Subject: Western stirrups for our smaller riders

Hello,

We fit out trail and ranch saddles, and we need a western stirrup for riders with small feet. After a long day they complain of sore knees and ankles, because the foot rests tilted. Our straps hang 4 to 8 degrees out from plumb, the lower end away from the horse. The tread should then lie within 3 degrees of level. We expect to sell 400 pairs a year.

The stirrup hangs in a loop of our leather strap, 63.5 mm wide and 5 mm thick. The leg must swing 30 degrees forward and back without the strap being chafed. Boots measure up to 95 mm across the ball, and we want 10 mm free on each side there. Please leave 90 mm clear between tread and strap, and at least 40 mm of flat support front to back.

Riders weigh up to 90 kg dressed, and mount with all of it on one stirrup. A stirrup must also survive 3,000 N once, for a bad stumble. Each should weigh under 500 g. They stay on the saddle in rain, mud and sweat, then spend the winter in a dry tack room. Nothing on them may scratch a leg or a horse.

We sell single replacements and don't want to stock lefts and rights. Whatever wears should be renewable with ordinary hand tools. They must look at home on a traditional brown saddle.

Our price limit is $120 a pair from the workshop. That is a small wood and leather shop with one lathe. It can cut and fold sheet goods, but has nobody who can stretch or mould them to shape.

Regards,
Purchasing, saddle department

**Design reasoning**

**A level tread under a slanted strap**

A 90 kg rider is about 880 N, so I work with 1,000 N on one tread, and with 3,000 N as the single overload. The strap can hang 4 to 8 degrees out, so I slant the hanging bar 6 degrees to the tread. The tread is then never more than 2 degrees off level.

A bow with equal arms and a wedge on the tread would do the same. Over 127 mm that wedge is 13 mm thick at one end, and it is one more piece to fit on every stirrup. One arm longer than the other costs nothing once it is in the form. I also move the bar's centre 11.5 mm toward the short arm, so that the strap's line meets the tread about 1 mm from its middle.

The bow is the same front and back. Turned round, it serves the other side of the horse, with the short arm always next to the animal. That removes lefts and rights, and the price limit asks for it too: one shape of bending form serves every stirrup.

**Wood round two tight corners**

A cast aluminium bow could be light enough, but the shop would have to buy it from a foundry, with a pattern to pay for, and it would look wrong on these saddles. So the bow is wood.

Sawn from a plank, it would have its grain running across some part of the bend. Each arm carries 500 N. The hole in the long arm is 30 mm from the tread's middle and the heel's wood is 70.5 mm out, so the lever is 40 mm and the moment 20 N·m. On a section of 51 × 14 mm that is 12 MPa, even before the edges are rounded. Oak pulled across its grain breaks at about 5.5 MPa. To survive 3,000 N the plank would need to be about 36 mm thick, and the bow alone would pass 500 g.

The grain must therefore follow the bow. One steamed piece 14 mm thick, bent to an inside radius of 22 mm under a strap, has to shorten by 14/36, or 39 percent, on its inner face. That is more than steamed oak will reliably take. Seven plies of 2 mm need only 2/24, or 8 percent, in the tightest one. They are steamed and bent as one pack, dried on the form, then glued with waterproof resorcinol and pressed.

The load tries to open the heels and peel the plies apart. With the same 20 N·m, 3M/(2·width·thickness·radius) = 3 × 20,000/(2 × 51 × 14 × 29) = 1.4 MPa, and about 4.3 MPa at 3,000 N. A 12 mm bow would reach 5.1 MPa, so I drew 14 mm, but 3,000 N asks for more. A larger heel radius would also help, but at 40 mm the flat of the tread shrinks from 83 to 61 mm, and the edges of a 95 mm boot would ride about 5 mm up the curves, instead of 1 mm. I keep 29 mm at the middle ply. As a simple beam 141 mm long, the tread sees about 20 MPa at 1,000 N, which is easy for oak along the grain.

The strips start 70 mm wide, with 30 mm to spare at each end. The glued bow is routed to one smooth waist, from 63.5 mm at the tread to 38 mm at the arms. Its edges are rounded 8 mm inside and 3 mm outside. That leaves 22 mm of flat inside each arm for the hanger. The bow is then drilled, spot-faced, stained mahogany and varnished, bores included.

**Closing the neck**

The hanger must carry the strap, hold the arms apart and come undone with ordinary spanners. A plain 8 mm stud across the arms is the simplest bar. With the strap's load on it, 3,000 N gives 37.8 N·m between the arms, or about 750 MPa, and it would bend. So the stud runs inside a roller, a 14 × 2 mm stainless tube, which carries the strap at 120 MPa (3,000 × 63.5/8 on a modulus of 199 mm³).

A turned collar at each end centres the tube on the stud and passes the load to it close to the arm. That short offset still puts the stud in bending. Taken between the middles of collar and arm, 1,500 N × 10.85 mm gives about 325 MPa at the overload. Soft 304 yields at about 205 MPa, so I use 304 bar cold-drawn to at least 450 MPa, as in grade A2-70 bolts. Above each hole there are about 27 mm of wood. At 500 N the two shear planes carry 0.7 MPa.

Tube and collars set the arms 69.5 mm apart, which gives the strap 3 mm on each side. The nuts are bought 5/16-18 acorn nuts with a nylon insert, whose domes cover the stud's ends. Tightened to 1.5 N·m above the insert's drag, they clamp with about 945 N. That is 4.2 MPa under the washers. It is nearer 6 MPa under the collars, because the arm starts to curve away 4.8 mm below the stud. Oak bears 7 to 9 MPa across the grain, so 1.8 N·m is the ceiling.

The inserts set the stud's length, since they grip only a stud that passes through them. The grip is 97.5 mm and the stud 118.5 mm, so 10.5 mm stands in each nut. Less the 1 mm chamfer, that is 9.5 mm of full thread, and the insert I have drawn ends 9.1 mm from the nut's seat. One nut is locked on as a head. The other has 1.5 mm of room left in its dome, to follow the wood as it shrinks. Makers' nuts differ inside, so the shop buys the nuts first and cuts the studs to them.

**Leather that only folds**

The strap must not rub on turning metal. A 4 mm leather cover is folded round the roller with 0.4 mm of play, and its ends are riveted into a tab that stands up inside the strap's loop. The strap holds the cover still while the roller turns in it. The cover's outside radius is 11.2 mm and the collars' 9.5 mm, so the strap runs clear of the collars.

The tread gets a 3 mm leather cover. The usual way is to stretch damp leather up the heels, which this shop can't do. Mine is a flat blank, cut with all its slots in one stroke of a steel-rule die and folded damp. Eight slits, 14.5 mm long, let the ends of the top and the flaps turn up along the heels. Glue or sewing would make renewal harder, so a bought lace closes it underneath with seven stitches.

Roller, collars and stud are lathe work from stock tube and bar. Nuts, washers, rivets and lace are bought.

**Putting it together**

The bow is finished first. The tread cover is wrapped damp, laced from both ends to the middle, knotted and left to dry. The roller cover is folded on a mandrel, slid over the roller and riveted, and a collar goes into each end. The head nut is locked on the stud by a length gauge, and the first washer slid up to it. The roller is lowered between the arms and the stud pushed through. The second washer and nut follow, with thread locker. The insert's drag is read on the torque wrench before the nut touches the washer, and 1.5 N·m is added to it.

**Against the email**

- Level tread: met, within 2 degrees.
- Strap: met, with 6 mm of play in all. Swing: met for the strap's face, since the roller turns all round in its cover. Its edges can touch the varnished arms, so their wear is to be tested.
- Boot: met from 5 mm above the leather, missed at the sole's edges. The inside is 127 mm at its widest, and at least 115 mm from 5 to 45 mm above the leather. Below that the heels curve in toward the sole. A bow 32 mm wider would cure that, but raise the heels' stress by 16/40, or 40 percent. Is the room above enough for the buyer?
- Height: met, with 100 mm under the strap at its lowest end.
- Flat support: met, with about 46 mm of flat wood under the leather.
- Weight: to be checked on a scale. About 200 g of oak, 85 g of leather and 130 g of metal make 415 g. The stronger heels would bring that to about 465 g.
- 1,000 N: met by calculation for one mounting, with 1.4 MPa across the heels' glue lines against 3.2 MPa in weak oak. Daily mounting is to be tested in cycles. 3,000 N: missed in weak oak, and to be tested, hung by the roller. The long arm's heel would have 4.3 MPa across the glue lines, against about 5.5 MPa, and the stud relies on its drawn strength. About one piece of oak in twenty splits below 5.5 × (1 − 1.65 × 0.25) = 3.2 MPa. An eighth ply, and the full 63.5 mm of width kept up through the heels, give 180,000/(2 × 63.5 × 16 × 30) = 3.0 MPa, for about 50 g more and 355 MPa in the stud. That is barely under 3.2 MPa before the edges are rounded, so the test needs oak that splits easily.
- Weather: to be tested. Varnish is the wood's only seal, and the free nut may need nipping up after a dry winter. That breaks its thread locker, and if it works off, the rider falls. So both nuts have a nylon insert, which still grips the stud when the locker is broken.
- No scratching: to be tested. Nuts and rivets are domed and the wood is rounded. The washers lie flush in seats 1.3 mm deep; in seats of 0.5 mm their edges would stand 0.8 mm proud of the arms.
- Looks: to be judged beside a saddle. The oak is stained mahogany and the leather is brown.
- No lefts and rights: met.
- Renewal: met, except for the free nut's torque. The lace unties, and two spanners free the roller. A new roller cover, supplied riveted, slides onto it. Plain spanners can't measure 1.5 N·m, so a safe part of a turn has to be worked out for them.
- $120, at 400 pairs a year: not costed. One shape of form, die-cut leather and stock fasteners serve it. But 800 bows a year are over two a day, and each holds a form while it dries and its glue sets, so several copies are needed. These, the bought parts and the shop's hours have to be priced.

One more weak spot stays open. The tread cover's top folds are tighter than the wood's edges, which leaves a shallow hollow there until the leather settles. When the cover is redrawn, its folds must follow those edges.

The model that follows has neither the stronger heels nor a wider bow. Next:

1. Get the buyer's answer on the boot before a form is built.
2. Redraw the heels. The waist has to stay wide round them and still sweep in smoothly, and the tread cover and stud have to suit the thicker wood. Then weigh a stirrup, and hang several bows of easily split oak at 3,000 N. Release waits for all of this, and for everything still open above.

design.py (build123d, millimetres) builds the pieces and their assembly, and ends with product, the parts list, where each made piece names the folder of its shop programs. Its other words: bodies: what moves as one, the first standing still; joins: how the copies of a body hold; joints: a tree, each at 0 in the pose drawn; after: joints that move first; holds_by: the pair that keeps a setting, or hand, or load; loose: taken away before the rest moves; lifted: off the floor for this move; order: each copy with the way it comes from, and how far; show: about six seconds of the product at work; carries: the load of its use; yearly: how many are made in a year; spec: the ratings, loads, sizes and flows of such a product.

FILE: design.py
"""A pair of angled western stirrups: bent-laminated oak bows, stainless hangers, leather covers."""

from functools import cache
from math import acos, atan2, cos, degrees, hypot, radians, sin, tan

from build123d import *


# Bow: x along the tread, z up from its underside
PLY_NAMES = ("Inner ply", "Second ply", "Third ply", "Middle ply", "Fifth ply", "Sixth ply", "Outer ply")
PLIES, PLY = len(PLY_NAMES), 2  # each with its glue line; steamed and bent as one pack under a strap
BOW = PLIES * PLY
INSIDE_WIDTH, TREAD_WIDTH = 127, 63.5
SLANT = 6  # of the stud to the tread; the long arm is at -x
FLARE = 23  # of each arm from the neck
ARM_WIDTH, WAIST_R = 38, 550  # front to back, the arms sweep in from the tread on this radius
STUD_X, STUD_Z = 11.5, 136.5
SHOULDER_DROP, TIP_RISE = 16, 31  # from the stud
HEEL_R, BELLY_R, SHOULDER_R = 29, 65, 55  # of the middle ply
TIP_R, INNER_R, OUTER_R = 9, 8, 3  # the tips' corners, and the inner and outer edges; one radius along each hand-sanded edge
STUD_HOLE = 8.4  # leaves room for varnish and for the wood's shrinking
SEAT_D, SEAT_DEPTH = 19.5, 1.3  # a spot face for each washer, which lies flush in it

# Hanger
STRAP = 63.5  # the roller takes a 2 1/2 inch stirrup leather
ROLLER_D = 14
ROLLER_BORE, SOCKET_D, SOCKET_L, SOCKET_CHAMFER = 10, 11, 7, 0.5  # each end is bored for a collar's spigot
COLLAR_D, COLLAR_T = 19, 3
SPIGOT_D, SPIGOT_L, COLLAR_BORE = SOCKET_D - 0.05, 6, 8.1  # centres the roller on the stud
NECK_GAP = STRAP + 2 * COLLAR_T
WASHER_D, WASHER_BORE, WASHER_T = 19, 8.7, 1.3  # 5/16 inch flat washer, 3/4 inch across
SEAT_SPAN = NECK_GAP + 2 * (BOW - SEAT_DEPTH)
GRIP = SEAT_SPAN + 2 * WASHER_T  # from nut to nut
THREAD_D, THREAD_PITCH = 7.94, 25.4 / 18  # 5/16-18 UNC
STUD_D, STUD_L, THREAD_L, STUD_CHAMFER = 8, 118.5, 15, 1
NUT_FLATS, NUT_HEX, NUT_HEIGHT, NUT_SEAT, NUT_CHAMFER = 12.7, 7, 16, 11.5, 0.8  # nylon-insert acorn nut for a 1/2 inch spanner
CROWN_D, CROWN_H, CROWN_R = 10, 1.2, 2
NUT_THREAD, NUT_ROOM, NUT_DEPTH, NUT_CORE = 9.1, 12, 13, 6.6  # thread to the insert's far end, room for the stud, and the dome's inside
HEAD_ON = 10.5  # one nut is locked so far on the stud, as its head; the other clamps, with 1.5 of room to spare
EDGE = 0.3

# Roller cover
ROLLER_LEATHER, ROLLER_COVER_W = 4, 62
FOLD_R = ROLLER_D / 2 + 0.2  # the roller turns in the fold
PINCH_R, PINCH_FLAT = 4, 4.2  # where the two layers turn up into the tab
TAB_RISE, TAB_R = 39, 15
RIVET_PITCH, RIVET_RISE, CAP_D, CAP_H = 23, 17, 9, 1.6
POST_D, CAP_SLEEVE_D, CAP_SLEEVE_L, RIVET_HOLE = 3, 3.8, 3, 4

# Tread cover and lace
TREAD_LEATHER, TREAD_COVER_L = 3, 112
STITCHES, STITCH_PITCH, LACE_W, LACE_T = 7, 15, 9.5, 2
TOP_FOLD_R = 4  # the sides run straight on past the rising heels
FLAP_W, FLAP_SLANT = 27.5, 13  # underneath; they leave room for two layers of lace, and a gap of 5 for it to draw in
STITCH_SPAN, SLOT_ROW, SLOT_L, SLOT_W = 20, 20.3, 11, 3  # the row is measured from the flap's fold
TOP_CURL, FLAP_CURL, SLIT = 35, 20, 0.2  # the ends are slit beside the folds to turn up along the heels
LACE_ENDS = (  # x, y, z and twist from the middle stitch to each tip; a bleed knot, each end through a slit in the other
    ((0, -4, -1, 0), (-1, -4, -6, 25), (3, -1, -11, 45), (9, 3, -13, 60), (15, 1, -15, 75), (24, -2, -20, 90)),
    ((0, 4, -1, 0), (4, 2, -5, 30), (6, -2, -10, 35), (6, -3, -15, 40), (10, 1, -20, 40), (14, 2, -27, 30)),
)

NECK = Pos(STUD_X, 0, STUD_Z) * Rot(0, SLANT, 0)  # x along the stud, z toward the tips
WAIST_Z = OUTER_R + (WAIST_R**2 - (WAIST_R - (TREAD_WIDTH - ARM_WIDTH) / 2) ** 2) ** 0.5
HEEL_X = INSIDE_WIDTH / 2 + BOW / 2 - HEEL_R  # where the heels begin
TOP_W = TREAD_WIDTH / 2 - TOP_FOLD_R  # half of the tread cover's flat top
TOP = Pos(0, TOP_W, BOW + TREAD_LEATHER)  # top and flap: on the upper face, at the fold
FLAP = Pos(0, TREAD_WIDTH / 2 - OUTER_R, OUTER_R) * Rot(X=FLAP_SLANT) * Pos(Z=-OUTER_R)
TOP_CURL_R, FLAP_CURL_R = HEEL_R - BOW / 2 - TREAD_LEATHER, HEEL_R + BOW / 2 + 2 * LACE_T
PINCH_HYPOT = hypot(FOLD_R + PINCH_R + ROLLER_LEATHER, PINCH_FLAT)
PINCH = degrees(acos((PINCH_R + ROLLER_LEATHER) / PINCH_HYPOT) - atan2(PINCH_FLAT, FOLD_R + PINCH_R + ROLLER_LEATHER))
PINCH_RISE = (PINCH_HYPOT**2 - (PINCH_R + ROLLER_LEATHER) ** 2) ** 0.5

LYING = Pos(0, 0, 35.9) * Rot(Y=-0.4) * Rot(96, -SLANT, 0)
STANDING = Pos(-3.8, -75, 51.6) * Rot(-7, 0, -2)
FALLEN_TAB = 147


def bow_line(out, rise):
    """The bow's curve from tip to tip, so far out from its inner face; its ends rise so far above the stud."""
    corners, shift = [], out - BOW / 2
    for side in (-1, 1):
        x, wide = side * (NECK_GAP / 2 + out), side * (INSIDE_WIDTH / 2 + out)
        tip = (NECK * Pos(x, 0, rise)).position
        shoulder = (NECK * Pos(x, 0, shift * tan(radians(FLARE / 2)) - SHOULDER_DROP)).position
        belly = shoulder.Z - abs(wide - shoulder.X) / tan(radians(FLARE - side * SLANT))
        corners += [(tip.X, tip.Z), (shoulder.X, shoulder.Z), (wide, belly), (wide, BOW - out)][::-side]
    radii = [SHOULDER_R - shift, BELLY_R + shift, HEEL_R + shift]
    with BuildLine() as line:
        FilletPolyline(*corners, radius=radii + radii[::-1])
    return line.wire()


def band(inner, outer, rise):
    """The face between two of the bow's curves."""
    lines = [bow_line(out, rise) for out in (inner, outer)]
    with BuildSketch() as sketch:
        with BuildLine():
            add(lines)
            for end in (0, 1):
                Line(*(line @ end for line in lines))
        make_face()
    return sketch.face()


def half_width(z):
    """Half the bow's width, front to back, at that height."""
    return ARM_WIDTH / 2 + WAIST_R - (WAIST_R**2 - max(WAIST_Z - z, 0) ** 2) ** 0.5


def side_view():
    """The bow's bell shape as seen along the tread."""
    low, high = -BOW, 2 * STUD_Z
    with BuildPart() as shape:
        with BuildSketch(Plane.YZ):
            with BuildLine():
                waist = RadiusArc((half_width(low), low), (ARM_WIDTH / 2, WAIST_Z), WAIST_R)
                Polyline(waist @ 1, (ARM_WIDTH / 2, high), (0, high), (0, low), waist @ 0)
            make_face()
            mirror(about=Plane.YZ)
        extrude(amount=INSIDE_WIDTH, both=True)
    return shape.part


def tread_edges(part):
    """The long edges of the tread: the upper pair, then the lower pair."""
    edges = part.edges().filter_by(lambda e: abs(e.center().X) < EDGE and abs(e.center().Y) > ARM_WIDTH / 2)
    return edges.group_by(Axis.Z)[-1], edges.group_by(Axis.Z)[0]


@cache
def bow_body():
    """The plies together, as shaped."""
    outline, bell = band(0, BOW, TIP_RISE), side_view()
    with BuildPart() as body:
        with BuildSketch(Plane.XZ):
            add(outline)
        extrude(amount=TREAD_WIDTH, both=True)
        add(bell, mode=Mode.INTERSECT)
        tips = body.edges().group_by(Axis(NECK))[-1]
        fillet(tips.group_by(SortBy.LENGTH)[0], TIP_R)
        fillet(tread_edges(body)[0], INNER_R)
        fillet(tread_edges(body)[1], OUTER_R)
        with Locations(*[NECK * Rot(Y=turn) * Pos(Z=NECK_GAP / 2 + BOW) for turn in (-90, 90)]):
            CounterBoreHole(STUD_HOLE / 2, SEAT_D / 2, SEAT_DEPTH, 2 * BOW)
    return body.part


def layer(inner, outer, shape):
    """What lies of that shape between two of the bow's curves."""
    outline = band(inner, outer, TIP_RISE + 1)
    with BuildPart() as part:
        with BuildSketch(Plane.XZ):
            add(outline)
        extrude(amount=TREAD_WIDTH, both=True)
        add(shape, mode=Mode.INTERSECT)
    return part.part


def ply(number):
    """One layer of the bow, counted from the inside; the first and last carry its faces."""
    return layer((number - 1) * PLY - (number == 1), number * PLY + (number == PLIES), bow_body())


def make_inner_ply():
    return ply(1)


def make_second_ply():
    return ply(2)


def make_third_ply():
    return ply(3)


def make_middle_ply():
    return ply(4)


def make_fifth_ply():
    return ply(5)


def make_sixth_ply():
    return ply(6)


def make_outer_ply():
    return ply(7)


def stitch_places(radius):
    """A place for each stitch, on a face that turns up at the heels with that radius; z points toward the wood."""
    places = []
    for n in range(STITCHES):
        x = (n - (STITCHES - 1) / 2) * STITCH_PITCH
        straight = max(-HEEL_X, min(x, HEEL_X))
        places.append(Pos(straight, 0, radius) * Rot(Y=-degrees((x - straight) / radius)) * Pos(Z=-radius))
    return places


def make_tread_cover():
    """Cut flat with its slots, folded damp round the tread and laced underneath."""
    side, seam = TREAD_WIDTH / 2, (FLAP * Pos(Y=-FLAP_W)).position
    corner = (side, seam.Z + (side - seam.Y) * tan(radians(FLAP_SLANT)))
    with BuildPart() as cover:
        with BuildSketch(Plane.YZ):
            with BuildLine():
                FilletPolyline((0, BOW), (side, BOW), corner, (seam.Y, seam.Z), radius=[TOP_FOLD_R, OUTER_R])
                offset(amount=TREAD_LEATHER, side=Side.LEFT)
            make_face()
        extrude(amount=TREAD_COVER_L / 2)
        # The ends of top and flap turn up
        for face, width, radius, curl in ((TOP, TOP_W, TOP_CURL_R, TOP_CURL), (FLAP, FLAP_W, FLAP_CURL_R, FLAP_CURL)):
            root = face * Pos(HEEL_X, 0, -TREAD_LEATHER / 2)
            with Locations(root):
                Box(TREAD_COVER_L, width + 1, TREAD_LEATHER + 1, align=(Align.MIN, Align.MAX, Align.CENTER), mode=Mode.SUBTRACT)
            with BuildSketch(Plane(root * Plane.YZ.location)), Locations((-(width + SLIT) / 2, 0)):
                Rectangle(width - SLIT, TREAD_LEATHER)
            revolve(axis=Axis(face * Pos(HEEL_X, 0, radius) * Rot(X=90)), revolution_arc=curl)
        mirror(about=Plane.YZ)
        slots = [FLAP * Pos(0, -SLOT_ROW, -TREAD_LEATHER / 2) * place for place in stitch_places(FLAP_CURL_R + TREAD_LEATHER / 2)]
        with BuildSketch(*slots):
            SlotOverall(SLOT_L, SLOT_W)
        extrude(amount=TREAD_LEATHER, both=True, mode=Mode.SUBTRACT)
        mirror(about=Plane.XZ)
    return cover.part


def inner_runs(count, pitch, hand, depth):
    """Slanting runs of lace from one row of slots to the other, so far under the wood."""
    with BuildPart() as runs:
        with BuildSketch():
            with GridLocations(pitch, 0, count, 1):
                Rectangle(hypot(pitch, STITCH_SPAN) + LACE_W, LACE_W, rotation=hand * degrees(atan2(STITCH_SPAN, pitch)))
            Rectangle(TREAD_COVER_L, STITCH_SPAN + LACE_T / 2, mode=Mode.INTERSECT)
        extrude(amount=BOW, both=True)
    return layer(BOW + depth, BOW + depth + LACE_T, runs.part)


def make_lace():
    """The lace's middle lies on the wood, from one end of the seam to the other. Both ends stitch back to the centre,
    square across the seam outside and slantwise over that run inside, and are knotted there."""
    places, under = stitch_places(HEEL_R + BOW / 2), -(FLAP * Pos(0, -FLAP_W, -TREAD_LEATHER)).position.Z
    runs = [inner_runs(1, (STITCHES - 1) * STITCH_PITCH, -1, 0), inner_runs(STITCHES - 1, STITCH_PITCH, 1, LACE_T)]
    with BuildPart() as lace:
        with BuildSketch(*[Plane(place * Plane.YZ.location) for place in places]) as stitch:
            with Locations((0, -LACE_T / 2)):
                Rectangle(STITCH_SPAN + LACE_T, under + LACE_T / 2, align=(Align.CENTER, Align.MAX))
                fillet(stitch.vertices().group_by(Axis.Y)[0], LACE_T)
            Rectangle(STITCH_SPAN - LACE_T, 2 * under, mode=Mode.SUBTRACT)
        extrude(amount=LACE_W / 2, both=True)
        add(runs)
        for stations in LACE_ENDS:
            points = [Vector(x, y, z - under) for x, y, z, _ in stations]
            for n, point in enumerate(points):
                heading = points[min(n + 1, len(points) - 1)] - points[n - 1] if n else Vector(0, 0, -1)
                with BuildSketch(Plane(point, x_dir=heading.cross(Vector(0, 1, 0)), z_dir=heading)):
                    Rectangle(LACE_W - EDGE, LACE_T, rotation=stations[n][3])
            loft()
    return lace.part


def make_roller():
    with BuildPart() as roller:
        Cylinder(ROLLER_D / 2, STRAP)
        chamfer(roller.edges().filter_by(GeomType.CIRCLE), EDGE)
        Hole(ROLLER_BORE / 2)
        with Locations(Pos(Z=STRAP / 2), Rot(X=180) * Pos(Z=STRAP / 2)):
            CounterSinkHole(SOCKET_D / 2, SOCKET_D / 2 + SOCKET_CHAMFER, SOCKET_L, counter_sink_angle=90)
    return roller.part


def make_collar():
    """The shoulder that bears on the roller is at z = 0, the face against the arm above it."""
    with BuildPart() as collar:
        Cylinder(COLLAR_D / 2, COLLAR_T, align=(Align.CENTER, Align.CENTER, Align.MIN))
        chamfer(collar.edges().filter_by(GeomType.CIRCLE), EDGE)
        Cylinder(SPIGOT_D / 2, SPIGOT_L, align=(Align.CENTER, Align.CENTER, Align.MAX))
        chamfer(collar.edges().sort_by(Axis.Z)[0], EDGE)
        Hole(COLLAR_BORE / 2)
    return collar.part


def make_washer():
    with BuildPart() as washer:
        Cylinder(WASHER_D / 2, WASHER_T, align=(Align.CENTER, Align.CENTER, Align.MIN))
        Hole(WASHER_BORE / 2)
    return washer.part


def make_stud():
    with BuildPart() as stud:
        Cylinder(THREAD_D / 2, STUD_L)
        chamfer(stud.edges().filter_by(GeomType.CIRCLE), STUD_CHAMFER)
        Cylinder(STUD_D / 2, STUD_L - 2 * (THREAD_L + 2 * THREAD_PITCH))
    return stud.part


def make_acorn_nut():
    flat = NUT_FLATS / 2
    corner = flat / cos(radians(30))
    with BuildPart() as nut:
        with BuildSketch(Plane.XZ) as half:
            with BuildLine():
                crown = TangentArc((0, NUT_HEIGHT), (CROWN_D / 2, NUT_HEIGHT - CROWN_H), tangent=(1, 0))
                Polyline(crown @ 1, (flat - EDGE, NUT_HEX), (corner, NUT_HEX - NUT_CHAMFER), (corner, NUT_CHAMFER),
                         (NUT_SEAT / 2, 0), (THREAD_D / 2, 0), (THREAD_D / 2, NUT_ROOM), (NUT_CORE / 2, NUT_DEPTH),
                         (0, NUT_DEPTH), crown @ 0)
            make_face()
            fillet(half.vertices().sort_by(Axis.Y)[-2], CROWN_R)
        revolve(axis=Axis.Z)
        with BuildSketch():
            RegularPolygon(flat, 6, major_radius=False)
        extrude(amount=NUT_HEIGHT, mode=Mode.INTERSECT)
    return nut.part


def make_roller_cover():
    """Folded round the x axis, with the tab toward +z."""
    with BuildPart() as cover:
        with BuildSketch(Plane.YZ):
            for radius, gap, mode in ((FOLD_R + ROLLER_LEATHER, ROLLER_LEATHER, Mode.ADD), (FOLD_R, 0, Mode.SUBTRACT)):
                with BuildLine():
                    fold = CenterArc((0, 0), radius, -90, 90 + PINCH)
                    slope = PolarLine(fold @ 1, PINCH_FLAT, 90 + PINCH)
                    pinch = JernArc(slope @ 1, slope % 1, PINCH_R + ROLLER_LEATHER - gap, -PINCH)
                    tab = [(gap, TAB_RISE), (0, TAB_RISE)] if gap else []
                    Polyline(pinch @ 1, *tab, fold @ 0)
                make_face(mode=mode)
            mirror(about=Plane.YZ)
        extrude(amount=ROLLER_COVER_W / 2, both=True)
        fillet(cover.edges().filter_by(Axis.Y).group_by(Axis.Z)[-1], TAB_R)
        with Locations(Pos(Z=RIVET_RISE) * Rot(X=90)), GridLocations(RIVET_PITCH, 0, 2, 1):
            Hole(RIVET_HOLE / 2)
    return cover.part


def rivet_half(outside, bore, length):
    """A domed cap that bears on z = 0, with a stem below it."""
    with BuildPart() as half:
        with BuildSketch(Plane.XZ):
            with BuildLine():
                TangentArc((0, CAP_H), (CAP_D / 2, EDGE), tangent=(1, 0))
                Polyline((CAP_D / 2, EDGE), (CAP_D / 2, 0), (0, 0), (0, CAP_H))
            make_face()
        revolve(axis=Axis.Z)
        with BuildSketch():
            Circle(outside / 2)
            if bore:
                Circle(bore / 2, mode=Mode.SUBTRACT)
        extrude(amount=-length)
    return half.part


def make_rivet_cap():
    return rivet_half(CAP_SLEEVE_D, POST_D, CAP_SLEEVE_L)


def make_rivet_post():
    return rivet_half(POST_D, 0, 2 * ROLLER_LEATHER)


def way(place, *direction):
    """A direction of that place, in the frame that it stands in."""
    return tuple(Vector(direction).transform(Matrix(place.wrapped.Transformation()), is_direction=True))


STIRRUPS = (LYING, STANDING)
HANGERS = [place * NECK for place in STIRRUPS]
TABS = (HANGERS[0] * Rot(X=FALLEN_TAB), HANGERS[1])
ENDS = [hanger * Rot(Y=turn) for hanger in HANGERS for turn in (-90, 90)]
RIVETS = [tab * Pos(side * RIVET_PITCH / 2, 0, RIVET_RISE) for tab in TABS for side in (-1, 1)]

if __name__ == "__main__":
    inner_ply, second_ply, third_ply, middle_ply = make_inner_ply(), make_second_ply(), make_third_ply(), make_middle_ply()
    fifth_ply, sixth_ply, outer_ply = make_fifth_ply(), make_sixth_ply(), make_outer_ply()
    tread_cover, lace = make_tread_cover(), make_lace()
    roller, collar, stud, washer, acorn_nut = make_roller(), make_collar(), make_stud(), make_washer(), make_acorn_nut()
    roller_cover, rivet_cap, rivet_post = make_roller_cover(), make_rivet_cap(), make_rivet_post()
    assembly = Compound(children=[
        *[place * inner_ply for place in STIRRUPS],  # Inner ply
        *[place * second_ply for place in STIRRUPS],  # Second ply
        *[place * third_ply for place in STIRRUPS],  # Third ply
        *[place * middle_ply for place in STIRRUPS],  # Middle ply
        *[place * fifth_ply for place in STIRRUPS],  # Fifth ply
        *[place * sixth_ply for place in STIRRUPS],  # Sixth ply
        *[place * outer_ply for place in STIRRUPS],  # Outer ply
        *[place * tread_cover for place in STIRRUPS],  # Tread cover
        *[place * lace for place in STIRRUPS],  # Lace
        *[place * Rot(Y=90) * roller for place in HANGERS],  # Roller
        *[place * Pos(X=(STUD_L - GRIP) / 2 - HEAD_ON) * Rot(Y=90) * stud for place in HANGERS],  # Stud
        *[place * Pos(Z=STRAP / 2) * collar for place in ENDS],  # Collar
        *[place * Pos(Z=SEAT_SPAN / 2) * washer for place in ENDS],  # Washer
        *[place * Pos(Z=GRIP / 2) * acorn_nut for place in ENDS],  # Acorn nut
        *[place * roller_cover for place in TABS],  # Roller cover
        *[place * Rot(X=90) * Pos(Z=ROLLER_LEATHER) * rivet_cap for place in RIVETS],  # Rivet cap
        *[place * Rot(X=-90) * Pos(Z=ROLLER_LEATHER) * rivet_post for place in RIVETS],  # Rivet post
    ])

LIFT = 70
RIDER = 1000  # newtons on one tread
STAINLESS = {"material": "stainless steel 304", "finish": "stainless steel"}
RIVET = {"material": "brass C260", "finish": "nickel"}


def building(n):
    """The steps that build stirrup n."""
    hanger, tab, pair = HANGERS[n - 1], TABS[n - 1], (2 * n - 1, 2 * n)
    head, tail = pair
    return [
        {"put": [f"Inner ply-{n}"]},
        *[{"put": [f"{name}-{n}"], "from": way(hanger, 0, 1, 0), "travel": 75} for name in PLY_NAMES[1:]],
        {"put": [f"Tread cover-{n}"], "in_place": "wound"},  # the flat blank is wrapped damp round the tread
        {"put": [f"Lace-{n}"], "in_place": "threaded"},
        {"group": f"roller {n}", "steps": [
            {"put": [f"Roller-{n}"]},
            {"put": [f"Roller cover-{n}"], "from": way(hanger, 1, 0, 0), "travel": 70},  # folded on a mandrel, then slid on
            {"put": [f"Rivet post-{k}" for k in pair], "from": way(tab, 0, 1, 0), "travel": 20},
            {"put": [f"Rivet cap-{k}" for k in pair], "from": way(tab, 0, -1, 0), "travel": 15},
            *[{"put": [f"Collar-{k}"], "from": way(ENDS[k - 1], 0, 0, 1), "travel": 15} for k in pair]]},
        {"put": [f"@roller {n}"], "from": way(hanger, 0, 0, 1), "travel": 80},
        {"group": f"bolt {n}", "steps": [
            {"put": [f"Stud-{n}"]},
            {"put": [f"Acorn nut-{head}"], "from": way(hanger, -1, 0, 0), "travel": 35},  # set by a length gauge; its locker cures first
            {"put": [f"Washer-{head}"], "from": way(hanger, 1, 0, 0), "travel": 120}]},
        {"put": [f"@bolt {n}"], "from": way(hanger, -1, 0, 0), "travel": 140},
        {"put": [f"Washer-{tail}"], "from": way(hanger, 1, 0, 0), "travel": 35},
        {"put": [f"Acorn nut-{tail}"], "from": way(hanger, 1, 0, 0), "travel": 35},
    ]


def tab_body(n):
    return [f"Roller cover-{n}", *[f"Rivet {half}-{k}" for half in ("cap", "post") for k in (2 * n - 1, 2 * n)]]


product = {
    "name": "Angled bent-wood western stirrups, pair",
    "yearly": 400,

    "pieces": {
        # The finish is a mahogany stain on the oak, under gloss varnish
        **{name: {"folder": name.lower().replace(" ", "_"), "material": "oak", "finish": "#782410 mahogany"} for name in PLY_NAMES},
        "Tread cover": {"folder": "tread_cover", "material": "leather", "finish": "#6e3c2d leather"},
        "Roller cover": {"folder": "roller_cover", "material": "leather", "finish": "#5f352d leather"},
        "Roller": {"folder": "roller", **STAINLESS},
        "Collar": {"folder": "collar", **STAINLESS},
        "Stud": {"folder": "stud", **STAINLESS, "threads": [
            {"male": True, "d": THREAD_D, "pitch": THREAD_PITCH, "from": [0, 0, end * STUD_L / 2], "to": [0, 0, end * (STUD_L / 2 - THREAD_L)]}
            for end in (-1, 1)]},
        "Washer": {"bought": "flat washer 5/16 inch, 0.344 x 0.75 x 0.05, stainless", **STAINLESS},
        "Acorn nut": {"bought": "nylon-insert acorn nut 5/16-18 UNC, 1/2 inch across flats, stainless", **STAINLESS,
                      "threads": [{"male": False, "d": THREAD_D, "pitch": THREAD_PITCH, "from": [0, 0, 0], "to": [0, 0, NUT_THREAD]}]},
        "Rivet cap": {"bought": "double-cap rivet, 9 cap, for 8 grip, nickel-plated: cap", **RIVET},
        "Rivet post": {"bought": "double-cap rivet, 9 cap, for 8 grip, nickel-plated: post", **RIVET},
        "Lace": {"bought": "latigo leather lace 3/8 inch, 2 thick, 650 long", "material": "leather", "finish": "#4a1f28 leather"},
    },
    "bodies": {
        "lying stirrup": [],
        "standing stirrup": [*[f"{name}-2" for name in (*PLY_NAMES, "Tread cover", "Lace", "Roller", "Stud")],
                             *[f"{name}-{k}" for name in ("Collar", "Washer", "Acorn nut") for k in (3, 4)]],
        "lying tab": tab_body(1),
        "standing tab": tab_body(2),
    },
    "joins": [
        *[[f"{a}-{n}", f"{b}-{n}", "glue"] for n in (1, 2) for a, b in zip(PLY_NAMES, PLY_NAMES[1:])],  # waterproof resin, on bare wood
        *[[f"Acorn nut-{k}", f"Stud-{(k + 1) // 2}", "glue"] for k in range(1, len(ENDS) + 1)],  # thread locker, which a spanner undoes
        *[[f"Lace-{n}", f"Tread cover-{n}", "sew"] for n in (1, 2)],  # laced through the slots and knotted
        *[[f"Rivet cap-{k}", f"Rivet post-{k}", "crimp"] for k in range(1, len(RIVETS) + 1)],
    ],
    "joints": [
        {"name": "lift", "type": "slide", "on": "lying stirrup", "moves": "standing tab", "loose": True,
         "at": HANGERS[1].position, "axis": [0, 0, 1], "range": [0, LIFT]},
        # Each roller turns freely all round in its cover; a hanging stirrup's weight brings it back
        {"name": "swing", "type": "hinge", "on": "standing tab", "moves": "standing stirrup", "holds_by": "hand",
         "at": HANGERS[1].position, "axis": way(HANGERS[1], 1, 0, 0), "after": {"lift": LIFT}},
        {"name": "lying swing", "type": "hinge", "on": "lying stirrup", "moves": "lying tab", "holds_by": "hand",
         "at": HANGERS[0].position, "axis": way(HANGERS[0], 1, 0, 0), "lifted": True},
    ],
    "order": [*building(1), {"group": "standing", "steps": building(2)}, {"put": ["@standing"], "from": [0, 0, 1], "travel": 120}],
    "carries": [{"on": ["Tread cover-2"], "newtons": RIDER}],
    "spec": {"loads": [{"on": "Tread cover-2", "newtons": RIDER, "way": way(STANDING, 0, 0, -1), "at": (STANDING * Pos(Z=BOW + TREAD_LEATHER)).position}]},
    "show": [
        {"move": {"lift": LIFT}, "seconds": 1},
        {"move": {"swing": -25}, "seconds": 1},
        {"move": {"swing": 35}, "seconds": 1.5},
        {"move": {"swing": 0}, "seconds": 1.5},
        {"move": {"lift": 0}, "seconds": 1},
    ],
}
